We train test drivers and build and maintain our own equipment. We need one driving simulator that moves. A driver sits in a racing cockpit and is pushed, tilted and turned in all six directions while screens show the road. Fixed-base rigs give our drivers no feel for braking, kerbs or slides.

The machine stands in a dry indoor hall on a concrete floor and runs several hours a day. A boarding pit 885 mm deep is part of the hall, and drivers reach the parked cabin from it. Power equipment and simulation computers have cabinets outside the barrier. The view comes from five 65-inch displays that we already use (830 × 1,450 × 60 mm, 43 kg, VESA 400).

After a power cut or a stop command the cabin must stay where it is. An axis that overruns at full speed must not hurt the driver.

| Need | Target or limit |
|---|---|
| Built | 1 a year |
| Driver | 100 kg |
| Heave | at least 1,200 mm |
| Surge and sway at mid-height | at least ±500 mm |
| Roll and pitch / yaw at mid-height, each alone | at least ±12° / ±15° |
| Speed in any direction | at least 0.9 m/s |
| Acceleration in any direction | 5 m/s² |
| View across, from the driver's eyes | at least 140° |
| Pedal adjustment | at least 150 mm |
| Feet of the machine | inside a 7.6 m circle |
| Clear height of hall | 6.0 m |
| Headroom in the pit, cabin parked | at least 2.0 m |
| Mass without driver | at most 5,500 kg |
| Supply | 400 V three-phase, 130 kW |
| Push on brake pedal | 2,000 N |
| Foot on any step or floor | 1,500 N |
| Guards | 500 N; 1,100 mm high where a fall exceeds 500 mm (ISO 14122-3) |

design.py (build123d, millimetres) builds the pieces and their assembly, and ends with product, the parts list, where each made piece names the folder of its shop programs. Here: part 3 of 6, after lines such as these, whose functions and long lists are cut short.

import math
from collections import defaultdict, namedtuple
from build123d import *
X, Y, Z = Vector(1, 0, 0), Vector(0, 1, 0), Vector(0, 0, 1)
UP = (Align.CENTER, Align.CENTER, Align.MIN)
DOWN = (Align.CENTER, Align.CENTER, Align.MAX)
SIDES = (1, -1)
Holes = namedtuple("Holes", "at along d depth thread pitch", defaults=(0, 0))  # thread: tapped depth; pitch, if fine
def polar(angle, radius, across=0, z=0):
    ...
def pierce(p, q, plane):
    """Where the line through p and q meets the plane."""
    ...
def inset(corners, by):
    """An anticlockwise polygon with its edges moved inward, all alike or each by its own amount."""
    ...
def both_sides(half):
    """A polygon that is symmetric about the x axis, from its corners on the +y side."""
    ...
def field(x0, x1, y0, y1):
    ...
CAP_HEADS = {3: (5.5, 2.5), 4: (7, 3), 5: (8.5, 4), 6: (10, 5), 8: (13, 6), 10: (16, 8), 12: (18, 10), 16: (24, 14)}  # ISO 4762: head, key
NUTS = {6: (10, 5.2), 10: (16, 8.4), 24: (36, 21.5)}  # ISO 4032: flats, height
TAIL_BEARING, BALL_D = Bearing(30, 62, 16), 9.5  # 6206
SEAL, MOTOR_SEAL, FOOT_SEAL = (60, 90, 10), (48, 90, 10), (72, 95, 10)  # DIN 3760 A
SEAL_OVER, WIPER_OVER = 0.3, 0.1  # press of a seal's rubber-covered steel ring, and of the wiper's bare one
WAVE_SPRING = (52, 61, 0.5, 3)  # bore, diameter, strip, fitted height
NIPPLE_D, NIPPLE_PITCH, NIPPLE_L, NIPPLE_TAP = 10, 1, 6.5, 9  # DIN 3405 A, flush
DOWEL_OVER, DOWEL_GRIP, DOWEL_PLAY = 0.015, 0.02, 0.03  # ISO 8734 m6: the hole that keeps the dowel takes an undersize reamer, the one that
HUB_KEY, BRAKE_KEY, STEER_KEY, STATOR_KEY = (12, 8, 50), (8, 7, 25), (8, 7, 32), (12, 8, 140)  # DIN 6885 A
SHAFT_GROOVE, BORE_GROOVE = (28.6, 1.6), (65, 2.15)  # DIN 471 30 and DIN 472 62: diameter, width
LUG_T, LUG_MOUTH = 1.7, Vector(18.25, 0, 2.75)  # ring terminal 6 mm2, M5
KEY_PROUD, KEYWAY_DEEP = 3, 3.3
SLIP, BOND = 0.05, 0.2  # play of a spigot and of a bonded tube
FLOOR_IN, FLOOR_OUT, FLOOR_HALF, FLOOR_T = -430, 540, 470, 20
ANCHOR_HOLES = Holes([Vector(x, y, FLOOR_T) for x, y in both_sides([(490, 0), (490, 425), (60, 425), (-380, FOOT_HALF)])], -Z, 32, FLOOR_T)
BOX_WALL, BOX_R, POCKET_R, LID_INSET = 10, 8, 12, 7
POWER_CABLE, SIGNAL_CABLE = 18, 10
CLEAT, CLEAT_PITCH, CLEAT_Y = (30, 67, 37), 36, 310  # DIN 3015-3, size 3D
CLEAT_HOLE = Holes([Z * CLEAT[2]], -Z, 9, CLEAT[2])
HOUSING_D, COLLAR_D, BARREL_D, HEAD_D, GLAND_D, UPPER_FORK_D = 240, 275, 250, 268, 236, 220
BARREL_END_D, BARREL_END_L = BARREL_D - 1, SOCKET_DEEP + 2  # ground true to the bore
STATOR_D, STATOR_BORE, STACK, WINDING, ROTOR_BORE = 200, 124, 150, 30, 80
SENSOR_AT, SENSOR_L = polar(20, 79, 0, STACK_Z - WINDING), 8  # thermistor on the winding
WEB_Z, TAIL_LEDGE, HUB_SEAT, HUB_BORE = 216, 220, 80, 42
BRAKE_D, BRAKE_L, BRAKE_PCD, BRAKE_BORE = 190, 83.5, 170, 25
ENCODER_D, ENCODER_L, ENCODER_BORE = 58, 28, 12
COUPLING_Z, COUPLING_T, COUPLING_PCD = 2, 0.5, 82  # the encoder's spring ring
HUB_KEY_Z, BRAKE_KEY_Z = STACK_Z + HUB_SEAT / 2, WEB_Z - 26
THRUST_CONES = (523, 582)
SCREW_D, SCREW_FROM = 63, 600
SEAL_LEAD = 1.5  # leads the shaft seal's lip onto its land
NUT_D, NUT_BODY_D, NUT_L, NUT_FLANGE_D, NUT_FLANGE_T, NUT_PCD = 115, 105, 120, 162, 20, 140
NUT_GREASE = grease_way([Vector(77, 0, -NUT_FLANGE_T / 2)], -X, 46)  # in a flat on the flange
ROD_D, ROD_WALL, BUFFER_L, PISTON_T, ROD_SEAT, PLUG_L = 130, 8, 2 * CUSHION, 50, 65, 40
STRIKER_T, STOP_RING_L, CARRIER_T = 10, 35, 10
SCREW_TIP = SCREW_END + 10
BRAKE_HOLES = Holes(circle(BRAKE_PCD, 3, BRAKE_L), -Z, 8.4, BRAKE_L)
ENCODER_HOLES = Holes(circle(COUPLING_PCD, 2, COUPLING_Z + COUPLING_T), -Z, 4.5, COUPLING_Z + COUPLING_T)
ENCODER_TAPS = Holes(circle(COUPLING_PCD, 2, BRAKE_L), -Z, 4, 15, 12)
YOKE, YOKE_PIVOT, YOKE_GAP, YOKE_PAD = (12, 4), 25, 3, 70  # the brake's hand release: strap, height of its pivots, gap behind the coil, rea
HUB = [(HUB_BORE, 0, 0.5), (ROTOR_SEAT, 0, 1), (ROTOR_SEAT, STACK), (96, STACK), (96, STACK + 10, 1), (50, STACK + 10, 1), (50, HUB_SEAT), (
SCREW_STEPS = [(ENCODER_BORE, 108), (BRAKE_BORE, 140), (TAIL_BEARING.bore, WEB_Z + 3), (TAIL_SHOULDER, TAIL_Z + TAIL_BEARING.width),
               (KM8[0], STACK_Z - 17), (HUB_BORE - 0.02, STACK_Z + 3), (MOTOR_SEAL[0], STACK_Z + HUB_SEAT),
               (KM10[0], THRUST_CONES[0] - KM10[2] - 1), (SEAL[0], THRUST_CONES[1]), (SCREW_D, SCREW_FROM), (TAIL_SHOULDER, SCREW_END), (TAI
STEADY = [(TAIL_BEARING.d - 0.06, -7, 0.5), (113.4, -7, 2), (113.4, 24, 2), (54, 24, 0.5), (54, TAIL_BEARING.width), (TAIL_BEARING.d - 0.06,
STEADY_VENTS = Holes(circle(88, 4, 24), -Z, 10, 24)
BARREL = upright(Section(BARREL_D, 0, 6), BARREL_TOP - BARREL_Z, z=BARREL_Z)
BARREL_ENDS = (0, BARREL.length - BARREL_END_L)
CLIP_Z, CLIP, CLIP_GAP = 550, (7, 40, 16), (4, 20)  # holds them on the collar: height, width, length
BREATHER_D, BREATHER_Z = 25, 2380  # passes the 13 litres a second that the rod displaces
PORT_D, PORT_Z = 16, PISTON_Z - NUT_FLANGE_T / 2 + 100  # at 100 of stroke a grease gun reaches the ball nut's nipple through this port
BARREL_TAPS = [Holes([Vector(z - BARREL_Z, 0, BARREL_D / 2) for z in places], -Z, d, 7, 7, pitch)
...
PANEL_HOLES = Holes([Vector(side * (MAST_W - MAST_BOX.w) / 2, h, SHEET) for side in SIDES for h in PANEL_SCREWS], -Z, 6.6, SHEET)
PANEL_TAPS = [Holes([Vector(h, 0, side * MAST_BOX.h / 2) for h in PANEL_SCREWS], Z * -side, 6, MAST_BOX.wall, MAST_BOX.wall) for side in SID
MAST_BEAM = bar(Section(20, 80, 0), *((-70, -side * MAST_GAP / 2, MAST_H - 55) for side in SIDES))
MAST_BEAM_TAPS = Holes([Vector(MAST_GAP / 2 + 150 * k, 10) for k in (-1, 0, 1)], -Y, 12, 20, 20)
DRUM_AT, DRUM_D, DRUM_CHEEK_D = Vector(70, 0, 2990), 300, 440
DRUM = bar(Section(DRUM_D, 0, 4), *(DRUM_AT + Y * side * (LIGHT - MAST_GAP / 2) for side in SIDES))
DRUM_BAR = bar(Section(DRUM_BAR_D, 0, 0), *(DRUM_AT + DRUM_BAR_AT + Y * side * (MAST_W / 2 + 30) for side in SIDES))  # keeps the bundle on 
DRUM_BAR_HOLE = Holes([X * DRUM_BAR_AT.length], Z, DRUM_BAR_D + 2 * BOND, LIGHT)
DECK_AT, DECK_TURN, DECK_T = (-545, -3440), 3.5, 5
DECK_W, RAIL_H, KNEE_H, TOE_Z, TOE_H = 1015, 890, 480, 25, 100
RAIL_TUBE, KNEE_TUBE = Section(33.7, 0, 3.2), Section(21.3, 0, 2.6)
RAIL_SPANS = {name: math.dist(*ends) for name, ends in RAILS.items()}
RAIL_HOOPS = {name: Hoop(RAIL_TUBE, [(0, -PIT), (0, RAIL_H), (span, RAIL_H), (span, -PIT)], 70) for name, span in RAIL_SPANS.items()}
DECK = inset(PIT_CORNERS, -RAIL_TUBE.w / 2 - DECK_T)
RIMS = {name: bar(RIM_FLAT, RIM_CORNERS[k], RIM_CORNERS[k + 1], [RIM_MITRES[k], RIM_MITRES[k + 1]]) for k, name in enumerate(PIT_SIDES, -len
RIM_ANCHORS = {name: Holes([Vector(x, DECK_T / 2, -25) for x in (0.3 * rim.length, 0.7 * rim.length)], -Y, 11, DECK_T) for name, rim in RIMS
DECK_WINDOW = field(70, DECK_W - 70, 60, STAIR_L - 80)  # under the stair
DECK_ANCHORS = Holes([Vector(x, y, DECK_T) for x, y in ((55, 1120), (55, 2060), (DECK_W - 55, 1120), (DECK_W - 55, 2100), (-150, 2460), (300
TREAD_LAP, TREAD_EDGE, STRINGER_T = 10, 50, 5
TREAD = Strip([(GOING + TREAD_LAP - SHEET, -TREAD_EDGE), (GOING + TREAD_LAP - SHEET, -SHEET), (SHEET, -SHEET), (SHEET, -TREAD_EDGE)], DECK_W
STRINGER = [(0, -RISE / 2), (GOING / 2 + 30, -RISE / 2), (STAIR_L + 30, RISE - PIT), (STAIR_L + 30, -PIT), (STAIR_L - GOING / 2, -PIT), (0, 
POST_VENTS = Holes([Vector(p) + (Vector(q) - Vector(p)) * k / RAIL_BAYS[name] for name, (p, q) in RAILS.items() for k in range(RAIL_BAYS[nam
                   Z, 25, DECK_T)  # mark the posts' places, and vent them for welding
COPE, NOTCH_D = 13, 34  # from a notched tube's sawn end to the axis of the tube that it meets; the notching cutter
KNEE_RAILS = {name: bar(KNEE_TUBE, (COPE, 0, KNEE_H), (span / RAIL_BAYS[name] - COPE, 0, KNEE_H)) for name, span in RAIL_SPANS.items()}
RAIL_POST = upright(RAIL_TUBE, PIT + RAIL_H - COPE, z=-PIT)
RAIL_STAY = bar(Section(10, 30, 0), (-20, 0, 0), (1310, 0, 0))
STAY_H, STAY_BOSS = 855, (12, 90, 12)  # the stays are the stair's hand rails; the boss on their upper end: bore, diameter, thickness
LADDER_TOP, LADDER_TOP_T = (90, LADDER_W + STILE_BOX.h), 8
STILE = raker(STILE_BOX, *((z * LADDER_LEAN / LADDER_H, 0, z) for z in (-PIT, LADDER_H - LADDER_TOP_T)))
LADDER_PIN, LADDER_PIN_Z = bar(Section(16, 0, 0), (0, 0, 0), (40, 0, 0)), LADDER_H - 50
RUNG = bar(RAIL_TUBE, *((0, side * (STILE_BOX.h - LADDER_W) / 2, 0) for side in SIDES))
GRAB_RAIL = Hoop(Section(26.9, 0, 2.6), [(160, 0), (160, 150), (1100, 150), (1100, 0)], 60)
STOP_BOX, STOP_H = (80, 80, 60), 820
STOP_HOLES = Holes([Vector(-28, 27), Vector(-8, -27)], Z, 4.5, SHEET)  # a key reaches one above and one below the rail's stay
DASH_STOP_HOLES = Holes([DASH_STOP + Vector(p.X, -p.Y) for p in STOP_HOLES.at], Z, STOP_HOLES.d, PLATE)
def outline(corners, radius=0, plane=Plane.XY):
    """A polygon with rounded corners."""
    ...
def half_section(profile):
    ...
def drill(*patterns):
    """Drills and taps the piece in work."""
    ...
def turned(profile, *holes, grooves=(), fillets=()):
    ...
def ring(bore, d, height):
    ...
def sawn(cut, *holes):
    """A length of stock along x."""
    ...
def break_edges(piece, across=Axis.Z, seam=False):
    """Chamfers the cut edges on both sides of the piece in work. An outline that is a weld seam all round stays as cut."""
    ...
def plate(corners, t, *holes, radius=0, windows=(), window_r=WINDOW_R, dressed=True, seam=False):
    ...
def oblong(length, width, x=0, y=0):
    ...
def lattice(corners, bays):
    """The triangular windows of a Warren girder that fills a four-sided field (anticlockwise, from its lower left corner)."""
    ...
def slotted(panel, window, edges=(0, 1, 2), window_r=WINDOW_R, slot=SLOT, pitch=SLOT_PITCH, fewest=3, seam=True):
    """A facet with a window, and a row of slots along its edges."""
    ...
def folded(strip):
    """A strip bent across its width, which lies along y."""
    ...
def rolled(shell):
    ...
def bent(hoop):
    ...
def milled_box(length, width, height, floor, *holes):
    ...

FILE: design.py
def make_rotor_hub():
    with BuildPart() as piece:
        revolve(half_section(HUB), Axis.Z)
        Box(HUB_BORE / 2 + KEYWAY_DEEP, HUB_KEY[0], HUB_SEAT, align=(Align.MIN, Align.CENTER, Align.MIN), mode=Mode.SUBTRACT)
    return piece.part


def make_screw_steady():
    d, width = BORE_GROOVE
    with BuildPart() as piece:
        add(turned(STEADY, STEADY_VENTS))
        Cylinder(d / 2, width, align=DOWN, mode=Mode.SUBTRACT)
    return piece.part


def make_barrel():
    with BuildPart() as piece:
        add(sawn(BARREL, *BARREL_TAPS))
        with Locations(*(Plane.YZ.offset(x) for x in BARREL_ENDS)):
            add(ring(BARREL_END_D, BARREL_D + 2, BARREL_END_L), mode=Mode.SUBTRACT)
    return piece.part


def make_buffer():
    return sawn(BUFFER)


def make_striker_plate():
    """Spreads the blow over a buffer."""
    return ring(ROD_D + 10, BUFFER.section.w, STRIKER_T)


def make_piston():
    return turned(PISTON, PISTON_TAPS, PISTON_VENTS, *ROD_VENTS)


def make_guide_ring():
    return turned(GUIDE_RING)


def make_rod():
    return sawn(ROD)


def make_stop_tube():
    return sawn(STOP_TUBE)


def make_stop_ring():
    return sawn(STOP_RING)


def make_rod_plug():
    return turned(PLUG, PLUG_TAPS)


def make_guide_head():
    return turned(HEAD, HEAD_TAPS, SWITCH_BAR_TAPS)


def make_switch_bar():
    return sawn(SWITCH_BAR, SWITCH_BAR_HOLES, PARK_TAP)


def make_bush_carrier():
    return turned(CARRIER, CARRIER_HOLES)


def make_guide_bush():
    return turned(BUSH)


def make_wiper_gland():
    return turned(GLAND, GLAND_HOLES, grooves=GLAND_GROOVES)


def make_terminal_box():
    return milled_box(BOX_L, BOX_W, BOX_H, BOX_FLOOR, BOX_HOLES, BOX_EARTH, BOX_PORT, BOX_GLAND_TAP, LID_TAPS, STANDOFF_TAPS)


def make_terminal_lid():
    return plate(oblong(BOX_L, BOX_W), LID_T, LID_HOLES, *PLUG_PORTS, radius=BOX_R)


def make_junction_board():
    return plate(oblong(BOARD_L, BOARD_W), BOARD_T, BOARD_HOLES, dressed=False)


# ---------------------------------------------------------------- Pieces: cabin
def make_waist_bar():
    return sawn(WAIST_BAR)


def make_waist_rear_bar():
    return sawn(WAIST_REAR_BAR)


def make_node_beam():
    return sawn(NODE_BEAM, NODE_BEAM_PORTS)


def make_crown_bar():
    return sawn(CROWN_BAR, CROWN_HOLES)


def make_crown_rear_bar():
    return sawn(CROWN_REAR_BAR, CROWN_REAR_HOLES)


def make_crown_lip():
    return sawn(CROWN_LIP)


def make_crown_rear_lip():
    return sawn(CROWN_REAR_LIP)


def make_bolt_sleeve():
    return sawn(SLEEVE)

def make_chine_bar():
    return sawn(CHINE_BAR)


def make_chine_rear_bar():
    return sawn(CHINE_REAR_BAR)


def make_sole_bar():
    return sawn(SOLE_BAR)


def make_sole_rear_bar():
    return sawn(SOLE_REAR_BAR)


def triangle(panel, border=BORDER, seam=True):
    return slotted(panel, inset(panel.outline, border), seam=seam)


def make_lower_wall_facet():
    return triangle(WALL_UP)


def make_lower_wall_rear_facet():
    return triangle(WALL_UP_REAR)


def make_upper_wall_facet():
    return triangle(WALL_DOWN)


def make_upper_wall_rear_facet():
    return triangle(WALL_DOWN_REAR, seam=False)


def make_upper_belly_facet():
    return triangle(BELLY_DOWN, BELLY_BORDER)


def make_upper_belly_rear_facet():
    return triangle(BELLY_DOWN_REAR, BELLY_BORDER, seam=False)


def make_lower_belly_facet():
    return triangle(BELLY_UP, BELLY_BORDER)


def make_lower_belly_rear_facet():
    return triangle(BELLY_UP_REAR, BELLY_BORDER)


def make_skirt_facet():
    return plate(SKIRT.outline, PLATE, windows=lattice(SKIRT.outline, 3), window_r=WEB_R, seam=True)


def make_skirt_rear_facet():
    return plate(SKIRT_REAR.outline, PLATE, windows=lattice(SKIRT_REAR.outline, 4), window_r=WEB_R, seam=True)


def make_keel():
    spans = ((KEEL[0][0], -GIRDER_X, 3), (-GIRDER_X, GIRDER_X, 5), (GIRDER_X, KEEL[1][0], 2))
    with BuildPart() as piece:
        with BuildSketch():
            add(outline(KEEL))
            add(outline(KEEL_WINDOW, WINDOW_R), mode=Mode.SUBTRACT)
            for x0, x1, bays in spans:
                add([outline(window, WEB_R) for window in lattice(field(x0, x1, KEEL_BOTTOM, DECK_Z), bays)], mode=Mode.SUBTRACT)
            with Locations(*((side * GIRDER_X, LAP_Z) for side in SIDES)):  # half laps
                Rectangle(PLATE + BOND, DECK_Z - LAP_Z, align=(Align.CENTER, Align.MIN), mode=Mode.SUBTRACT)
        extrude(amount=PLATE)
        break_edges(piece)
    return piece.part


def make_girder():
    (low, high), lap = GIRDER_ENDS, KEEL_Y - PLATE / 2
    with BuildPart() as piece:
        with BuildSketch():
            add(outline([(-low, SOLE_Z), (low, SOLE_Z), (high, DECK_Z), (-high, DECK_Z)]))
            for x0, x1, bays in ((-low, -lap, 3), (-lap, lap, 4), (lap, low, 3)):
                add([outline(window, WEB_R) for window in lattice(field(x0, x1, SOLE_Z, DECK_Z), bays)], mode=Mode.SUBTRACT)
            with Locations(*((side * lap, LAP_Z) for side in SIDES)):  # half laps
                Rectangle(PLATE + BOND, LAP_Z - SOLE_Z, align=(Align.CENTER, Align.MAX), mode=Mode.SUBTRACT)
        extrude(amount=PLATE)
        break_edges(piece)
    return piece.part


def make_hatch_girder():
    low, high = HATCH_ENDS
    return plate([(KEEL_Y, SOLE_Z), (low, SOLE_Z), (high, DECK_Z), (KEEL_Y, DECK_Z)], PLATE, windows=lattice(field(KEEL_Y, low, SOLE_Z, DECK_Z), 3), window_r=WEB_R)


def make_hatch_step():
    return sawn(HATCH_STEP)


def make_landing_bar():
    return sawn(LANDING_BAR)


def post_window(angle):
    return [tuple(polar(angle, *p))[:2] for p in oblong(*POST_WINDOW, DISPLAY_POST.plane.origin.X)]


def make_landing():
    """Painted with grit, like the lid and the other floor plates."""
    corners = [*SIDE_FLOOR, (HATCH_REAR, WING_Y), (HATCH_REAR, HATCH_Y), (HATCH_FRONT, HATCH_Y), (HATCH_FRONT, WING_Y)]
    return plate([(x, -y) for x, y in corners], LIGHT, LANDING_HOLES, radius=5, windows=[post_window(DISPLAY_ANGLES[0])], window_r=1)


def make_side_floor():
    return plate(SIDE_FLOOR, LIGHT, radius=5, windows=[post_window(DISPLAY_ANGLES[-1])], window_r=1)


def make_front_floor():
    rim = both_sides([(p.X, p.Y) for p in (*FLOOR_RIM[:3], FLOOR_SEAM)])
    with BuildPart() as piece:
        with BuildSketch():
            add(outline(rim, 5))
            add(outline(TUB_FLOOR, 5), mode=Mode.SUBTRACT)
            add([outline(post_window(angle), 1) for angle in DISPLAY_ANGLES[1:-1]], mode=Mode.SUBTRACT)
        extrude(amount=THIN)
        break_edges(piece)
    return piece.part


def make_hatch_lid():
    with BuildPart() as piece:
        with BuildSketch():
            add(outline(field(*LID_X, *LID_Y), 20))
            with Locations((LID_X[1] - 75, LID_MIDDLE)):  # hand hold
                SlotOverall(*LID_SLOT, rotation=90, mode=Mode.SUBTRACT)
        extrude(amount=THIN)
        break_edges(piece)
        drill(LID_HINGE_HOLES)
    return piece.part


def make_lid_rib():
    return sawn(LID_RIB)


def make_hinge_packer():
    return plate(field(-HINGE[0] / 2, -LID_X[0], -HINGE[1] / 2, HINGE[1] / 2), THIN, LEAF_HOLES[-1], radius=3)


def make_guard_post():
    return sawn(GUARD_POST)


def make_guard_short_rail():
    return sawn(dict(GUARD_RAILS)["Guard short rail"])


def make_guard_long_rail():
    return sawn(dict(GUARD_RAILS)["Guard long rail"])


def make_guard_skew_rail():
    return sawn(dict(GUARD_RAILS)["Guard skew rail"])


def make_guard_tie():
    return sawn(GUARD_TIE)


def make_guard_toe_board():
    """Laps the rear edge of the floor plates."""
    return plate(field(5 - FLOOR_END.Y, FLOOR_END.Y - 5, -LIGHT / 2, GUARD_TOE[0]), GUARD_TOE[1], radius=3)


def make_hatch_rail():
    return bent(HATCH_RAIL)


def make_pier_floor():
    return plate(PIER_FLOOR, PIER_T)


def make_pier_front():
    return slotted(PIER_FRONT, PIER_WINDOW, edges=(0,), window_r=30, slot=PIER_SLOT, pitch=PIER_SLOT_PITCH, fewest=4)


def make_pier_side():
    foot, heel, _, head = PIER_SIDE.outline
    return slotted(PIER_SIDE, inset([foot, heel, head], [95, 70, 85]), edges=(0,), window_r=30)


def make_node_cheek():
    return plate(field(NODE_BACK, NODE_FRONT, -BLOCK_H / 2, BLOCK_H / 2), HEAVY, CHEEK_HOLES)


def make_brace():
    return sawn(BRACE)


def gusset(turn):
    """Wraps a corner of the upper ring, over a pier or a brace; "turn" is the slant of the bar on its +y side."""
    arm = lambda side, angle: [tuple(polar(side * angle, RING_PROUD + out, side * along))[:2] for out, along in ((GUSSET_W, 0), (GUSSET_W, GUSSET_L - 20), (0, GUSSET_L), (0, 0))]
    return plate([*arm(1, turn), (RING_PROUD + 6, 0), *reversed(arm(-1, 15))], PLATE)


def make_crown_gusset():
    return gusset(15)


def make_crown_rear_gusset():
    return gusset(CROWN_REAR_BAR.plane.x_dir.get_angle(Z.cross(CROWN[5])))


def make_door_tube():
    return sawn(DOOR_TUBE)


def make_door_bar():
    return sawn(DOOR_BAR, DOOR_BAR_HOLES)


def make_door_lug():
    with BuildPart() as piece:
        with BuildSketch():
            Circle(DOOR_LUG[1] / 2)
            Rectangle(*DOOR_LUG, align=(Align.MIN, Align.CENTER))
        extrude(amount=DOOR_LUG_T)
        break_edges(piece)
        drill(DOOR_LUG_HOLE)
    return piece.part


def make_waist_end_plate():
    return plate(oblong(WAIST_BOX.w + 12, WAIST_BOX.h), PLATE, radius=4)


def truss_web(name):
    length, height, post = TRUSSES[name]
    nose = inset([(-TRUSS_NOSE, 0), (0, 0), (-TRUSS_NOSE, height)], [35, 10, 30])
    with BuildPart() as piece:
        with BuildSketch() as sketch:
            add(outline([(-length, 0), (0, 0), (0, post), (-TRUSS_NOSE, height), (-length, height)]))
            fillet([sketch.vertices().sort_by_distance(corner)[0] for corner in CHORDS[name].path[1:-1]], CHORDS[name].radius)
            spans = [(-TRUSS_NOSE, SPLICE_X + 15), (SPLICE_X - 15, -length)] if name == "Main" else [(-TRUSS_NOSE, -length)]
            windows = [window for x0, x1 in spans for window in lattice(field(x0, x1, height, 0), round((x0 - x1) / height))]
            add([outline(window, WEB_R) for window in (nose, *windows)], mode=Mode.SUBTRACT)
            for x in TRUSS_SLOTS.get(name, ()):
                with Locations((x, TAB_Z)):
                    Rectangle(*TRUSS_SLOT, align=(Align.CENTER, Align.MIN), mode=Mode.SUBTRACT)
            if name != "Main":
                with Locations((-length, TAB_Z)):
                    Rectangle(*TRUSS_TAB, align=(Align.MAX, Align.MIN))
        extrude(amount=PLATE)
        break_edges(piece)
    return piece.part


def make_main_truss():
    with BuildPart() as piece:
        add(truss_web("Main"))
        drill(SPLICE_TAPS)
    return piece.part


def make_splice_plate():
    return plate(oblong(*SPLICE, SPLICE_X, TRUSS_H / 2), SPLICE_T, SPLICE_HOLES, radius=8)


def make_long_truss():
    return truss_web("Long")


def make_short_truss():
    return truss_web("Short")


def make_stub_truss():
    return truss_web("Stub")


def make_main_chord():
    return folded(CHORDS["Main"])


def make_long_chord():
    return folded(CHORDS["Long"])


def make_short_chord():
    return folded(CHORDS["Short"])


def make_stub_chord():
    return folded(CHORDS["Stub"])


def make_truss_shoe():
    return plate(oblong(*ROOF_FOOT), PLATE, FOOT_BOLTS, radius=8)


def make_roof_tie():
    return sawn(ROOF_TIE)


def make_roof_rail():
    return sawn(ROOF_RAIL)


def make_equipment_shelf():
    return plate(oblong(*SHELF), LIGHT, SHELF_HOLES, SHELF_EARTH, windows=[oblong(200, 300)])


def make_shelf_gusset():
    length, root, tip = SHELF_GUSSET
    return plate([(0, 0), (0, -root), (length, -tip), (length, 0)], LIGHT)


def make_display_post():
    return sawn(DISPLAY_POST)


def make_display_stay():
    return sawn(DISPLAY_STAY, STAY_TAPS)


def make_middle_canopy():
    return plate(CANOPY_MIDDLE, CANOPY_T, CANOPY_HOLES["Middle"], radius=20)


def make_canopy_rib():
    return sawn(CANOPY_RIB)


def make_canopy_end_rib():
    return sawn(END_RIB)


def make_canopy_cross_rib():
    return sawn(CROSS_RIB)


def make_canopy_bracket():
    return sawn(CANOPY_BRACKET, BRACKET_TAP)


def make_side_canopy():
    return plate(CANOPY_SIDE, CANOPY_T, CANOPY_HOLES["Side"], radius=20)


def make_display_mount():
    return plate(oblong(460, 460), HEAVY, VESA_HOLES, radius=20, windows=[oblong(100, 320, side * 115) for side in SIDES], window_r=20)


def tub_half(x):
    """Half the tub's width inside."""
    return TUB_WIDE - (x - TUB_REAR) * math.tan(TUB_TAPER)


def make_tub_floor():
    """Its wings reach the keels: they brace the girders, and the driver steps on them."""
    return plate(TUB_FLOOR, LIGHT, DRIVE_TAPS, HATCH_SWITCH_TAP, HATCH_LEAD_HOLE, radius=5)


def make_tub_side():
    corners = [(TUB_REAR, 0), (TUB_FRONT, 0), (TUB_FRONT, NOSE_H), (DASH_X, DASH_H), (DASH_X - 140, SILL_H), (-150, SILL_H), (-330, SHOULDER_H), (TUB_REAR, SHOULDER_H)]
    with BuildPart() as piece:
        with BuildSketch() as sketch:
            add(outline([((x - TUB_REAR) / math.cos(TUB_TAPER), z) for x, z in corners]))
            fillet(sketch.vertices().filter_by_position(Axis.X, 1, DASH_X - TUB_REAR - 50), 120)
        extrude(amount=LIGHT)
        break_edges(piece)
    return piece.part


def make_rear_bulkhead():
    half = tub_half(TUB_REAR + PLATE)
    holes = [Holes([X * AIR_H], Z, AIR_SPIGOT.w - 2 * AIR_SPIGOT.wall, PLATE), Holes([Vector(p.Z, p.Y) for p in SHOULDER_HOLES.at], Z, SHOULDER_HOLES.d, PLATE)]
    return plate(both_sides([(HOOP_H, 60), (SHOULDER_H, 190), (SHOULDER_H - 40, half), (0, half)]), PLATE, *holes,
                 radius=10, windows=[both_sides([(HOOP_H - 30, 0), (720, 90)])], window_r=30)


def make_hose_spigot():
    return sawn(HOSE_SPIGOT)


def make_dash_bulkhead():
    half = tub_half(DASH_X + PLATE)
    side = half - DASH_LEG
    holes = [DASH_HOLES, DASH_STOP_HOLES, Holes([X * WHEEL_H], Z, 60, PLATE)]
    return plate(both_sides([(DASH_H - 10, half), (0, half), (0, side), (KNEE_ROOM - KNEE_CORNER, side), (KNEE_ROOM, side - KNEE_CORNER)]), PLATE, *holes, radius=5)


def make_knee_pad():
    """Covers the edge of the opening under the dash."""
    side = tub_half(DASH_X + PLATE) - DASH_LEG
    edge = lambda out: [(KNEE_ROOM + out, side - KNEE_CORNER + out / 2), (KNEE_ROOM - KNEE_CORNER + out / 2, side + out), (150, side + out)]
    return plate(both_sides([*edge(18), *reversed(edge(-6))]), PAD_T, radius=5, dressed=False)


def make_front_bulkhead():
    return plate(both_sides([(NOSE_H - 10, TUB_NARROW), (0, TUB_NARROW)]), PLATE, radius=5, windows=[oblong(240, 220, NOSE_H / 2)])


def make_nose_deck():
    return plate(both_sides([((TUB_FRONT - DASH_X) / math.cos(NOSE_SLOPE), TUB_NARROW + 14), (0, tub_half(DASH_X) + 14)]), LIGHT, radius=5,
                 windows=[oblong(300, 200, 190), oblong(460, 260, 600)], window_r=30)


def make_seat_shell():
    with BuildPart() as piece:
        add(folded(SEAT))
        drill(SEAT_HOLES)
    return piece.part


def under_seat(k, z):
    """The point at a height on the underside of the seat's back or thigh rest."""
    return pierce(Z * z, Z * z + X, SEAT_FACES[k].offset(-SEAT.t)).X, z


def make_back_rib():
    """Leads the brake pedal's reaction and the harness's pull into floor and bulkhead, and carries the head rest."""
    wall, behind = TUB_REAR + PLATE, REST_X - HEAD_REST.t
    corners = [(wall, 0), under_seat(0, 0), under_seat(0, 510), (behind, REST_Z - 130), (behind, REST_Z + 60), (wall, REST_Z)]
    beam = HARNESS_BEAM.plane.origin
    with BuildPart() as piece:
        with BuildSketch():
            add(outline(corners, 5))
            add(outline(inset([*corners[:2], (wall, 690)], [40, 70, 40]), 30), mode=Mode.SUBTRACT)
            with Locations(Vector(beam.X, beam.Z) + polar(RECLINE, 1)):
                Rectangle(BEAM_FLAT.h + 2, BEAM_FLAT.w + BOND, rotation=RECLINE, mode=Mode.SUBTRACT)
        extrude(amount=LIGHT)
        break_edges(piece)
    return piece.part


def make_harness_beam():
    return sawn(HARNESS_BEAM, BEAM_TAPS)


def make_head_rest():
    return folded(HEAD_REST)


def make_head_pad():
    return plate(oblong(*HEAD_PAD), PAD_T, radius=15, dressed=False)


def make_thigh_rib():
    x, z = under_seat(2, 140)
    return plate([under_seat(2, 0), (x, 0), (x, z)], LIGHT, radius=5)


def seat_pad(k):
    return plate(field(PAD_GAP if k else 0, math.dist(*SEAT.path[k:k + 2]) - PAD_GAP, -PAD_W / 2, PAD_W / 2), PAD_T, radius=30, dressed=False)


def make_back_pad():
    return seat_pad(0)


def make_seat_pad():
    return seat_pad(1)


def make_thigh_pad():
    return seat_pad(2)


def make_pedal_plate():
    return plate(both_sides([(x, tub_half(PEDAL_X + x)) for x in (PEDAL_FEET[1] + PEDAL_REACH + 30, PEDAL_FEET[0] - PEDAL_REACH - 30)]), HEAVY, PEDAL_TAPS, radius=10)


def make_steering_column():
    with BuildPart() as piece:
        add(turned(COLUMN, *COLUMN_TAPS))
        Box(STEER_SHAFT_D / 2 + KEYWAY_DEEP, STEER_KEY[0], COLUMN_L, align=(Align.MIN, Align.CENTER, Align.MIN), mode=Mode.SUBTRACT)
    return piece.part


def make_steering_wheel():
    """x is up, z forward."""
    height, width = WHEEL
    with BuildPart() as piece:
        with BuildSketch():
            RectangleRounded(height, width, 55)
            with GridLocations(0, width - 95, 1, 2):
                SlotOverall(105, 35, mode=Mode.SUBTRACT)
        extrude(amount=-WHEEL_T)
        fillet(piece.edges().filter_by(Plane.XY), 7)
        Cylinder(WHEEL_PILOT[0] / 2, WHEEL_PILOT[1], align=UP)
        chamfer(piece.edges().group_by(Axis.Z)[-1], 1)
        drill(WHEEL_HOLES, SHIFTER_HOLES)
    return piece.part


def make_wheel_sleeve():
    return sawn(WHEEL_SLEEVE)


def make_wheel_plate():
    with BuildPart() as piece:
        Cylinder(WHEEL_PLATE[0] / 2, WHEEL_PLATE[1], align=UP)
        drill(WHEEL_PLATE_HOLES)
    return piece.part


def make_blower_bracket():
    return plate(field(-30, 230, -80, 80), PLATE, BLOWER_TAPS, radius=10)


def make_hose_reducer():
    return turned(REDUCER)


# ---------------------------------------------------------------- Pieces: umbilical
def make_guide_cheek():
    face = PIER_FRONT.plane.offset(PLATE)
    low, high = ((pierce(GUIDE_AT + Z * r, GUIDE_AT + Z * r + X, face).X - GUIDE_AT.X, r) for r in (GUIDE_IN, GUIDE_OUT))
    with BuildPart() as piece:
        with BuildSketch():
            with BuildLine():
                CenterArc((0, 0), GUIDE_IN, 0, 90)
                CenterArc((0, 0), GUIDE_OUT, 0, 90)
                Line((GUIDE_IN, 0), (GUIDE_OUT, 0))
                Polyline((0, GUIDE_OUT), high, low, (0, GUIDE_IN))
            make_face()
        extrude(amount=LIGHT, dir=Z)
        break_edges(piece)
    return piece.part


def make_guide_tray():
    return rolled(GUIDE_TRAY)


def make_lashing_bar():
    return sawn(LASHING_BAR)


def make_arm_post():
    return sawn(ARM_POST)


def make_cable_arm():
    nose = [(ARM_TIP.X + 20, ARM_TIP.Y + dz) for dz in (-18, 14)]
    heel, knee = Vector(ARM_FRONT, ARM_HEEL), Vector(ARM_FRONT, ARM_KNEE)
    low, high = ([root + (Vector(tip) - root) * share for share in shares] for root, tip, shares in ((heel, nose[0], (0, 0.5, 0.95)), (knee, nose[1], (0, 0.55))))
    windows = [inset(corners, 12) for corners in ((low[0], low[1], high[0]), (low[1], high[1], high[0]), (low[1], low[2], high[1]))]
    return plate([(ARM_FRONT, ARM_HEEL), *nose, (ARM_FRONT, ARM_KNEE)], HEAVY, ARM_HOLE, radius=4, windows=windows, window_r=WEB_R)


def make_saddle_cheek():
    middle, half = (SADDLE_IN + SADDLE_OUT) / 2 - 10, SADDLE_ARC / 2
    with BuildPart() as piece:
        with BuildSketch() as sketch:
            for radius, first, last in ((SADDLE_OUT, 0, SADDLE_ARC), (SADDLE_EAR, EAR_FROM, EAR_TO), (SADDLE_EAR, SADDLE_ARC - EAR_TO, SADDLE_ARC - EAR_FROM)):
                with BuildLine():
                    inner, outer = (CenterArc((0, 0), SADDLE_IN, first, last - first), CenterArc((0, 0), radius, first, last - first))
                    Line(inner @ 0, outer @ 0)
                    Line(inner @ 1, outer @ 1)
                make_face()
            fillet([corner for corner in sketch.vertices() if Vector(corner).length > middle or Vector(corner).get_angle(polar(half, 1)) > half - EAR_FROM - 1], 15)
            with Locations(*(polar(half + side * a, middle) for side in SIDES for a in (25, 48))):
                Circle(20, mode=Mode.SUBTRACT)
            with Locations(*(polar(half + side * a, SADDLE_EAR - 25) for side in SIDES for a in (56, 65, 74, 83))):
                Circle(12, mode=Mode.SUBTRACT)
            with PolarLocations(middle, 1, half):
                RectangleRounded(60, 85, 8, mode=Mode.SUBTRACT)
        extrude(amount=LIGHT, dir=Z)
        break_edges(piece)
        drill(SADDLE_HOLES)
    return piece.part


def make_saddle_tray():
    return rolled(SADDLE_TRAY)


def make_saddle_spacer():
    return sawn(SADDLE_SPACER, *SPACER_TAPS)

def make_mast_base():
    return plate(oblong(*MAST_BASE[:2]), MAST_BASE[2], MAST_ANCHORS, MAST_EARTH, radius=10, windows=[oblong(110, 340)], window_r=20)


def make_mast_post():
    return sawn(MAST_POST, *PANEL_TAPS)


def make_mast_cap():
    return plate(oblong(MAST_BOX.h, MAST_BOX.w), SHEET, radius=MAST_BOX.corner)


def make_mast_panel():
    return plate(field(10 - MAST_W / 2, MAST_W / 2 - 10, 0, MAST_PANEL_H), SHEET, PANEL_HOLES, radius=3)


def make_mast_beam():
    return sawn(MAST_BEAM, MAST_BEAM_TAPS)


def make_mast_drum():
    return sawn(DRUM)


def make_drum_cheek():
    with BuildPart() as piece:
        add(ring(20, DRUM_CHEEK_D, LIGHT))
        break_edges(piece)
        drill(DRUM_BAR_HOLE)
    return piece.part


def make_drum_bar():
    return sawn(DRUM_BAR)


# ---------------------------------------------------------------- Pieces: access deck
def make_deck_plate():
    return plate(DECK, DECK_T, DECK_ANCHORS, POST_VENTS, radius=10, windows=[DECK_WINDOW])


def pit_rim(name):
    return sawn(RIMS[name], RIM_ANCHORS[name])


def make_entry_rim():
    return pit_rim("Entry")


def make_right_rim():
    return pit_rim("Right")


def make_ladder_rim():
    return pit_rim("Ladder")


def make_end_rim():
    return pit_rim("End")


def make_corner_rim():
    return pit_rim("Corner")


def make_left_rim():
    return pit_rim("Left")


def make_stair_stringer():
    return plate(STRINGER, STRINGER_T, radius=3)


def make_stair_tread():
    """Painted with grit."""
    return folded(TREAD)


def make_left_rail():
    return bent(RAIL_HOOPS["Left"])


def make_right_rail():
    return bent(RAIL_HOOPS["Right"])


def make_corner_rail():
    return bent(RAIL_HOOPS["Corner"])


def make_end_rail():
    return bent(RAIL_HOOPS["End"])


def notches(cut, both=True):
    past = COPE + (NOTCH_D - RAIL_TUBE.w) / 2
    return Holes([Vector(x, 0, cut.section.w / 2) for x in (cut.length + past, -past)[:1 + both]], -Z, NOTCH_D, cut.section.w)


def coped(cut, both=True):
    return sawn(cut, notches(cut, both))


def make_left_knee_rail():
    return coped(KNEE_RAILS["Left"])


def make_right_knee_rail():
    return coped(KNEE_RAILS["Right"])


def make_corner_knee_rail():
    return coped(KNEE_RAILS["Corner"])


def make_end_knee_rail():
    return coped(KNEE_RAILS["End"])


def toe_board(name):
    return plate(field(-10, RAIL_SPANS[name] + 10, TOE_Z, TOE_Z + TOE_H), SHEET, radius=3)


def make_left_toe_board():
    return toe_board("Left")


def make_right_toe_board():
    return toe_board("Right")


def make_corner_toe_board():
    return toe_board("Corner")


def make_end_toe_board():
    return toe_board("End")


def make_rail_post():
    return coped(RAIL_POST, both=False)


def make_rail_stay():
    return sawn(RAIL_STAY)


def make_stay_boss():
    with BuildPart() as piece:
        add(ring(*STAY_BOSS))
        break_edges(piece)
    return piece.part


def make_ladder_stile():
    return sawn(STILE)


def make_ladder_rung():
    return sawn(RUNG)


def make_ladder_top():
    return plate(oblong(*LADDER_TOP), LADDER_TOP_T, radius=6)


def make_ladder_pin():
    return sawn(LADDER_PIN)


def make_grab_rail():
    return bent(GRAB_RAIL)


def make_stop_plate():
    return plate(oblong(STOP_BOX[0], STOP_BOX[1] + 40, y=-20), SHEET, STOP_HOLES, radius=5)


# ---------------------------------------------------------------- Bought parts
def make_screw(d, length):
    """ISO 4762."""
    head, key = CAP_HEADS[d]
    with BuildPart() as piece:
        revolve(half_section([(0, -length), (d, -length, min(0.12 * d, 0.6)), (d, 0), (head, 0), (head, d, 0.1 * d), (0, d)]), Axis.Z)
        with BuildSketch(Plane.XY.offset(d)):
            RegularPolygon(key / 2, 6, major_radius=False)
        extrude(amount=-0.55 * d, mode=Mode.SUBTRACT)
    return piece.part


def hexagon(flats, z=0):
    with BuildSketch(Plane.XY.offset(z)) as sketch:
        RegularPolygon(flats / 2, 6, major_radius=False)
    return sketch.sketch


def make_nut(d):
    """ISO 4032."""
    flats, height = NUTS[d]
    with BuildPart() as piece:
        extrude(hexagon(flats), height)
        Hole(d / 2)
    return piece.part


def make_nylon_nut():
    """ISO 7040 M10."""
    flats, height = NUTS[10]
    with BuildPart() as piece:
        extrude(hexagon(flats), height)
        revolve(half_section([(0, height), (15, height), (15, height + 3, 1.1), (0, height + 3)]), Axis.Z)
        Hole(5)
    return piece.part


def make_anchor_stud():
    """The part of a bonded M24 anchor that stands above the foundation, with the resin that fills the plate's hole."""
    return turned([(0, 0), (ANCHOR_HOLES.d - BOND, 0), (ANCHOR_HOLES.d - BOND, FLOOR_T - 1), (24, FLOOR_T - 1), (24, 60, 2), (0, 60)])


def make_anchor_washer():
    return ring(26, 72, 5)


def make_deck_anchor():
    """The part of a concrete screw that stands above the foundation."""
    return turned([(0, -DECK_T), (10.6, -DECK_T), (10.6, 0), (22, 0), (22, 4, 3), (0, 4)])


def make_star_knob():
    with BuildPart() as piece:
        revolve(half_section([(0, -20), (10, -20, 1), (10, 0), (20, 0), (20, 16), (50, 20), (50, 32, 3), (0, 32)]), Axis.Z)
        with PolarLocations(29, 7):
            Cylinder(8, 32, align=UP, mode=Mode.SUBTRACT)
    return piece.part


def raceway(bearing, z):
    return bearing.race + 2 * z * math.tan(math.radians(bearing.angle))


def make_cup(bearing):
    """Outer ring of a taper roller bearing, with its back on z = 0."""
    return turned([(bearing.race, 0), (bearing.d, 0, 1), (bearing.d, bearing.cup), (raceway(bearing, bearing.cup), bearing.cup)])


def make_cone(bearing):
    """Inner ring with the envelope of its rollers."""
    front, rib = bearing.width - bearing.cone, bearing.bore + 16
    return turned([(bearing.bore, front), (raceway(bearing, front) - 0.08, front), (raceway(bearing, bearing.cup) - 0.08, bearing.cup),
                   (rib, bearing.cup + 1), (rib, bearing.width), (bearing.bore, bearing.width, bearing.corner)])


def make_ball_bearing_outer():
    with BuildPart() as piece:
        add(ring(40.1, TAIL_BEARING.d, TAIL_BEARING.width))
        with Locations(Z * TAIL_BEARING.width / 2):
            Torus((TAIL_BEARING.bore + TAIL_BEARING.d) / 4, BALL_D / 2 + 0.05, mode=Mode.SUBTRACT)
    return piece.part


def make_ball_bearing_inner():
    """With the envelope of its balls."""
    with BuildPart() as piece:
        add(ring(TAIL_BEARING.bore, 40, TAIL_BEARING.width))
        with Locations(Z * TAIL_BEARING.width / 2):
            Torus((TAIL_BEARING.bore + TAIL_BEARING.d) / 4, BALL_D / 2)
    return piece.part


def make_lock_nut(size):
    thread, d, height = size
    with BuildPart() as piece:
        revolve(half_section([(thread, 0), (d - 9, 0), (d, 3), (d, height), (thread, height)]), Axis.Z)
        with PolarLocations(d / 2, 4):
            Box(5, 6, height, align=UP, mode=Mode.SUBTRACT)
    return piece.part


def lip_seal(bore, d, height, over=SEAL_OVER):
    return turned([(bore + 3, 0), (d + over, 0, 0.5), (d + over, height), (d - 5, height), (d - 5, 3), (bore + 6, 3), (bore + 4, height), (bore, height), (bore, height - 2)])


def make_shaft_seal():
    return lip_seal(*SEAL)


def make_motor_seal():
    return lip_seal(*MOTOR_SEAL)


def make_foot_seal():
    return lip_seal(*FOOT_SEAL)


def make_wave_spring():
    """Three waves, drawn 0.3 higher than it sits."""
    bore, d, t, height = WAVE_SPRING
    rise = (height + 0.3 - t) / 2
    rims = [Edge.make_spline([polar(a, size / 2, 0, rise * (1 - math.cos(math.radians(3 * a)))) for a in range(0, 360, 15)], periodic=True) for size in (bore, d)]
    with BuildPart() as piece:
        add(Solid.extrude(Face.make_surface_from_curves(*rims), Z * t))
    return piece.part


def make_dowel(d, length):
    """ISO 8734."""
    return turned([(0, 0), (d + DOWEL_OVER, 0, 0.8), (d + DOWEL_OVER, length, 0.8), (0, length)])


def make_grease_nipple():
    """DIN 3405 A."""
    with BuildPart() as piece:
        revolve(half_section([(0, -NIPPLE_L), (NIPPLE_D, -NIPPLE_L, 0.5), (NIPPLE_D, 0), (0, 0)]), Axis.Z)
        extrude(hexagon(12), 3)
        revolve(half_section([(0, -NIPPLE_L), (2, -NIPPLE_L), (2, 1), (8, 3), (0, 3)]), Axis.Z, mode=Mode.SUBTRACT)
    return piece.part


def make_port_plug():
    with BuildPart() as piece:
        revolve(half_section([(0, -5.5), (PORT_D, -5.5, 0.5), (PORT_D, 0), (PORT_D + 4, 0), (PORT_D + 4, 3, 0.5), (0, 3)]), Axis.Z)
        extrude(hexagon(8, 3), -5, mode=Mode.SUBTRACT)
    return piece.part


def make_rod_wiper():
    return lip_seal(ROD_D, BUSH_D, WIPER_T, WIPER_OVER)


def make_circlip(bore, d, t, gap):
    with BuildPart() as piece:
        add(ring(bore, d, t))
        Box(d, gap, t, align=(Align.MIN, Align.CENTER, Align.MIN), mode=Mode.SUBTRACT)
    return piece.part


def make_key(size):
    width, height, length = size
    with BuildPart() as piece:
        with BuildSketch():
            SlotOverall(length, width)
        extrude(amount=-height)
    return piece.part


def key_seat(shaft_d, z):
    return Plane((shaft_d / 2 + KEY_PROUD, 0, z), Z, X).location


def make_ball_screw():
    """Its ends are machined to order, with the bearing seats ground to k5: the long journal is the motor's shaft."""
    steps = [corner for (d, z0), (_, z1) in zip(SCREW_STEPS, SCREW_STEPS[1:]) for corner in ((d, z0), (d, z1))]
    with BuildPart() as piece:
        add(turned([(0, steps[0][1]), *steps, SCREW_STEPS[-1]], grooves=[(SHAFT_GROOVE[0], SCREW_TIP + TAIL_BEARING.width, SHAFT_GROOVE[1])]))
        chamfer(piece.edges().filter_by(GeomType.CIRCLE).sort_by_distance((SEAL[0] / 2, 0, THRUST_CONES[1]))[0], SEAL_LEAD)
        for size, seat in ((HUB_KEY, key_seat(HUB_BORE, HUB_KEY_Z)), (BRAKE_KEY, key_seat(BRAKE_BORE, BRAKE_KEY_Z))):
            add(seat * make_key(size), mode=Mode.SUBTRACT)
    return piece.part


def make_ball_nut():
    with BuildPart() as piece:
        revolve(half_section([(SCREW_D + 0.2, -NUT_FLANGE_T), (NUT_FLANGE_D, -NUT_FLANGE_T, 1), (NUT_FLANGE_D, 0), (NUT_D - SLIP, 0), (NUT_D - SLIP, 25, 1),
                              (NUT_BODY_D, 25), (NUT_BODY_D, NUT_L, 1), (SCREW_D + 0.2, NUT_L)]), Axis.Z)
        split(bisect_by=Plane(NUT_GREASE.at[0], z_dir=-X))
        drill(NUT_HOLES, NUT_GREASE)
    return piece.part


def make_stator():
    """Its stack has a keyway along the outside."""
    low, high = -WINDING, STACK + WINDING
    with BuildPart() as piece:
        revolve(half_section([(STATOR_BORE, 0), (130, 0), (130, low, 6), (186, low, 6), (186, 0), (STATOR_D, 0, 0.5), (STATOR_D, STACK),
                              (186, STACK), (186, high, 6), (130, high, 6), (130, STACK), (STATOR_BORE, STACK)]), Axis.Z)
        with Locations(X * -STATOR_D / 2):
            Box(2 * KEYWAY_DEEP, STATOR_KEY[0], STACK, align=UP, mode=Mode.SUBTRACT)
    return piece.part


def make_thermistor():
    return turned([(0, -SENSOR_L), (8, -SENSOR_L, 1), (8, 0), (0, 0)])


def make_rotor():
    return ring(ROTOR_BORE, STATOR_BORE - 2, STACK)


def make_brake_body():
    """Flange, armature and coil, with the room of the disc between them, and the yoke of the hand release."""
    width, t = YOKE
    half, side = width / 2, BRAKE_D / 2
    with BuildPart() as piece:
        revolve(half_section([(52, 0), (BRAKE_D, 0), (BRAKE_D, BRAKE_L, 2), (52, BRAKE_L), (52, 22.15), (152, 22.15), (152, 10.85), (52, 10.85)]), Axis.Z)
        with BuildSketch(Plane.XY.offset(YOKE_PIVOT)):
            with GridLocations(0, BRAKE_D + t - 1, 1, 2):
                Rectangle(width, t + 1)
        extrude(amount=BRAKE_L + YOKE_GAP - YOKE_PIVOT)
        with BuildSketch(Plane.XY.offset(BRAKE_L + YOKE_GAP)):
            add(outline(both_sides([(YOKE_PAD, width), (half, side + t), (-half, side + t)])))
            add(outline(both_sides([(YOKE_PAD - t, width - 1), (half - t / 2, side), (-half, side)])), mode=Mode.SUBTRACT)
        extrude(amount=width)
        drill(BRAKE_HOLES, ENCODER_TAPS)
    return piece.part


def make_brake_disc():
    with BuildPart() as piece:
        revolve(half_section([(BRAKE_BORE, 11), (150, 11), (150, 22), (48, 22), (48, 41), (BRAKE_BORE, 41)]), Axis.Z)
        Box(BRAKE_BORE / 2 + KEYWAY_DEEP, BRAKE_KEY[0], BRAKE_L, align=(Align.MIN, Align.CENTER, Align.MIN), mode=Mode.SUBTRACT)
    return piece.part


def make_encoder_body():
    """It rides on the shaft. Its coupling, a spring ring with two tabs to the case and two feet between them, only keeps it from turning."""
    with BuildPart() as piece:
        with BuildSketch(Plane.XY.offset(COUPLING_Z)):
            Circle(ENCODER_D / 2 + 6)
            Rectangle(10, COUPLING_PCD + 10)
            Circle(ENCODER_D / 2 + 2, mode=Mode.SUBTRACT)
            with GridLocations(ENCODER_D + 2, 0, 2, 1):
                Rectangle(6, 10)
        extrude(amount=COUPLING_T)
        with GridLocations(0, COUPLING_PCD, 1, 2):
            Box(10, 10, COUPLING_Z, align=UP)
        revolve(half_section([(20.2, COUPLING_Z), (ENCODER_D, COUPLING_Z), (ENCODER_D, ENCODER_L, 1), (20.2, ENCODER_L)]), Axis.Z)
        drill(ENCODER_HOLES)
    return piece.part


def make_encoder_hub():
    return ring(ENCODER_BORE, 20, ENCODER_L - 2)


def make_connector(size, bore=0):
    """A screw-in socket with its plug, or a cable gland."""
    thread, d, length = size
    with BuildPart() as piece:
        revolve(half_section([(0, -6), (thread, -6, 0.5), (thread, 0), (d - 2, 0), (d - 2, 0.6 * length), (thread, length), (0, length)]), Axis.Z)
        extrude(hexagon(d), 6)
        if bore:
            Cylinder(bore / 2, 3 * length, mode=Mode.SUBTRACT)
    return piece.part


def make_standoff():
    with BuildPart() as piece:
        extrude(hexagon(5.5), STANDOFF)
        Cylinder(1.5, 6, align=DOWN)
        with Locations(Z * STANDOFF):
            Hole(1.5, 7)
    return piece.part


def make_cable_tie():
    """Drawn tight round the barrel and its leads."""
    with BuildPart() as piece:
        with BuildSketch():
            for grow, mode in ((1.5, Mode.ADD), (0, Mode.SUBTRACT)):
                Circle(BARREL_D / 2 + grow, mode=mode)
                with Locations((BARREL_D / 2, 0)):
                    SlotOverall(16 + 2 * grow, 8 + 2 * grow, rotation=90, mode=mode)
            with Locations(polar(-9, BARREL_D / 2 + 4)):
                Rectangle(6, 10, rotation=-9)
        extrude(amount=4.5, both=True)
    return piece.part


def make_lead_clip():
    with BuildPart() as piece:
        with BuildSketch():
            with Locations((COLLAR_D / 2, 0)):
                RectangleRounded(2 * CLIP[0], CLIP[1], 4)
                Rectangle(2 * CLIP_GAP[0], CLIP_GAP[1], mode=Mode.SUBTRACT)
            Circle(COLLAR_D / 2, mode=Mode.SUBTRACT)
        extrude(amount=CLIP[2] / 2, both=True)
    return piece.part


def make_limit_switch(reach=5.5):
    with BuildPart() as piece:
        revolve(half_section([(0, -reach), (12, -reach, 0.5), (12, 22, 1), (0, 22)]), Axis.Z)
        extrude(hexagon(17), 4)
    return piece.part


def make_park_switch():
    return make_limit_switch((HEAD_D - UPPER_FORK_D) / 2 + SWITCH_FLAT.h - PARK_GAP)


def make_breather():
    with BuildPart() as piece:
        revolve(half_section([(0, -5.5), (BREATHER_D, -5.5, 0.5), (BREATHER_D, 6, 1), (0, 6)]), Axis.Z)
        extrude(hexagon(30), 4)
        with Locations(Z * 3):  # open up to the sintered disc
            Cylinder(10, 10, align=DOWN, mode=Mode.SUBTRACT)
    return piece.part


def make_earth_lug():
    with BuildPart() as piece:
        extrude(outline(field(-4.75, 11, -4.75, 4.75), 3), LUG_T)
        Hole(2.65)
        with BuildSketch(Plane(LUG_MOUTH, Y, -X)):
            Circle(LUG_MOUTH.Z - 0.1)
        extrude(amount=9)
    return piece.part


def make_cable_cleat():
    with BuildPart() as piece:
        extrude(outline(oblong(*CLEAT[:2]), 3), CLEAT[2])
        for side, d in zip(SIDES, (POWER_CABLE, SIGNAL_CABLE)):
            drill(Holes([Vector(CLEAT[0], side * CLEAT_PITCH, CLEAT[2]) / 2], -X, d, CLEAT[0]))
        drill(CLEAT_HOLE)
    return piece.part


def make_display_case():
    with BuildPart() as piece:
        extrude(outline(oblong(*DISPLAY[:2]), 6), -DISPLAY[2])
        with Locations(Z * -DISPLAY[2]):
            Box(DISPLAY[0] - 21, DISPLAY[1] - 21, 4, align=UP, mode=Mode.SUBTRACT)
        drill(VESA_TAPS)
    return piece.part


def make_display_screen():
    with BuildPart() as piece:
        with Locations(Z * -DISPLAY[2]):
            Box(DISPLAY[0] - 24, DISPLAY[1] - 24, 4, align=UP)
    return piece.part


def make_rack_case():
    with BuildPart() as piece:
        extrude(outline(oblong(*RACK[:2]), 8), RACK[2])
        with Locations(*((RACK[0] / 2, 0, 30 + 24 * k) for k in range(4))):  # louvres
            Box(8, RACK[1] - 80, 10, mode=Mode.SUBTRACT)
        drill(RACK_TAPS)
    return piece.part


def make_loudspeaker():
    with BuildPart() as piece:
        extrude(outline(oblong(*SPEAKER[:2], y=SPEAKER_Y), 15), -SPEAKER[2])
        for z, radius in ((-195, 78), (-60, 35)):  # woofer and horn
            with Locations(Plane((0, SPEAKER_Y + SPEAKER[1] / 2, z), X, -Y)):
                Cone(radius, 0.3 * radius, 25, align=UP, mode=Mode.SUBTRACT)
        drill(SPEAKER_TAPS)
    return piece.part


def make_steering_motor():
    with BuildPart() as piece:
        extrude(outline(oblong(130, 130), 12), 220)
        Cylinder(STEER_SHAFT_D / 2 + 0.05, 60, align=UP, mode=Mode.SUBTRACT)
        drill(STEER_TAPS)
    return piece.part


def make_steering_drive():
    length, width, height = STEER_DRIVE
    with BuildPart() as piece:
        extrude(outline(oblong(length + 40, width), 4), DRIVE_HOLES.depth)
        extrude(outline(oblong(length, width), 4), height)
        with Locations(Z * height):  # cooling fins
            with GridLocations(0, 16, 1, 9):
                Box(length, 10, 30, mode=Mode.SUBTRACT)
        drill(DRIVE_HOLES)
    return piece.part


def make_steering_shaft():
    with BuildPart() as piece:
        Cylinder(STEER_SHAFT_D / 2 - 0.01, 120)
        add(key_seat(STEER_SHAFT_D, STEER_KEY_Z) * make_key(STEER_KEY), mode=Mode.SUBTRACT)
        with Locations((0, STEER_SHAFT_D / 2, STEER_KEY_Z)):  # notch for the set screw
            Box(STEER_SHAFT_D, 4, 9, mode=Mode.SUBTRACT)
    return piece.part


def make_paddle_shifter():
    with BuildPart() as piece:
        extrude(outline(oblong(*SHIFTER[:2]), 3), SHIFTER[2])
        extrude(outline(oblong(70, 76, 0, 28), 12, Plane.XY.offset(SHIFTER[2])), 4)
        drill(SHIFTER_TAPS)
    return piece.part


def make_set_screw(d, length):
    """ISO 4026."""
    with BuildPart() as piece:
        revolve(half_section([(0, -length), (d, -length, 0.6), (d, 0), (0, 0)]), Axis.Z)
        extrude(hexagon(d / 2), -d / 2, mode=Mode.SUBTRACT)
    return piece.part


def make_pedal_base():
    """Frame, pivot and the two stops; the spring and the load cell lie in the block in front."""
    stops = [Vector(-15, 60), Vector(15, 60).rotate(Axis.Z, -PEDAL_SWING)]
    with BuildPart() as piece:
        extrude(outline(oblong(200, 70, 25), 6), PEDAL_HOLES.depth)
        extrude(outline([(-35, 8), (90, 8), (90, 60), (45, 115), (-35, 115)], plane=Plane.XZ), 20, both=True)
        extrude(outline(field(-35, 45, PEDAL_HOLES.depth, 115), plane=Plane.XZ), 10.2, both=True, mode=Mode.SUBTRACT)
        with BuildSketch(Plane(Z * PEDAL_PIVOT, X, -Y)):
            with Locations((0, 0), *stops):
                Circle(5)
        extrude(amount=20, both=True)
        drill(PEDAL_HOLES)
    return piece.part


def make_pedal_lever():
    with BuildPart() as piece:
        with BuildSketch(Plane(Z * PEDAL_PIVOT, X, -Y)):
            Circle(16)
            Rectangle(20, 240, align=(Align.CENTER, Align.MIN))
            Circle(5.05, mode=Mode.SUBTRACT)
        extrude(amount=10, both=True)
        extrude(outline(oblong(80, 120, y=PEDAL_PIVOT + 200), 12, Plane.YZ.offset(-10)), -5)
    return piece.part


def make_harness():
    """Straps and buckle, with two lap fittings on the seat and two shoulder fittings on the rear bulkhead."""
    back, wall, (shoulder_y, shoulder_z) = SEAT_FACES[0], TUB_REAR + PLATE, SHOULDER_ANCHOR
    top, (lap_x, lap_y) = back.from_local_coords(Z * PAD_T), LAP_ANCHOR
    over = top + back.z_dir * STRAP_T
    tail = [(wall, top.Z), (top.X, top.Z), (over.X, over.Z), (top.X, top.Z + STRAP_T), (wall + FITTING_T, top.Z + STRAP_T), (wall + FITTING_T, shoulder_z + 20), (wall, shoulder_z + 20)]
    with BuildPart() as piece:
        with BuildSketch(back.offset(PAD_T)):
            for side in SIDES:
                inner, outer = (side * (shoulder_y + edge * STRAP_W / 2) for edge in (-1, 1))
                add(outline([(0, inner), (BUCKLE_X, 0), (BUCKLE_X, side * 70), (0, outer)]))
                add(outline([(BUCKLE_X - 30, 0), (BUCKLE_X + 40, 0), (lap_x + 35, side * lap_y), (lap_x - 35, side * lap_y)]))
        extrude(amount=STRAP_T)
        for side in SIDES:
            extrude(outline(oblong(60, 34, lap_x, side * lap_y), 5, back), PAD_T + STRAP_T)
            extrude(outline(tail, plane=Plane.XZ.offset(side * shoulder_y)), STRAP_W / 2, both=True)
        with Locations(back.location * Pos(BUCKLE_X, 0, PAD_T)):
            Cylinder(38, 18, align=UP)
        drill(LAP_HOLES, SHOULDER_HOLES)
    return piece.part


def hinge_leaf(side):
    """Half of a torque hinge, with the half of the barrel on its side; the fixed half carries the pin."""
    width, length = HINGE
    with BuildPart() as piece:
        extrude(outline(field(side * (HINGE_D / 2 + HINGE_PLAY), side * width / 2, -length / 2, length / 2), 3), HINGE_T)
        extrude(outline(field(0, side * HINGE_D, side * HINGE_PLAY / 2, side * length / 2)), HINGE_T)
        with Locations(Plane((0, side * HINGE_PLAY / 2, HINGE_D / 2), X, Y * side)):
            Cylinder(HINGE_D / 2, (length - HINGE_PLAY) / 2, align=UP)
            if side > 0:
                Cylinder(HINGE_PIN / 2 + 0.02, length, mode=Mode.SUBTRACT)
            else:
                Cylinder(HINGE_PIN / 2, length - 2)
        drill(LEAF_HOLES[side])
    return piece.part
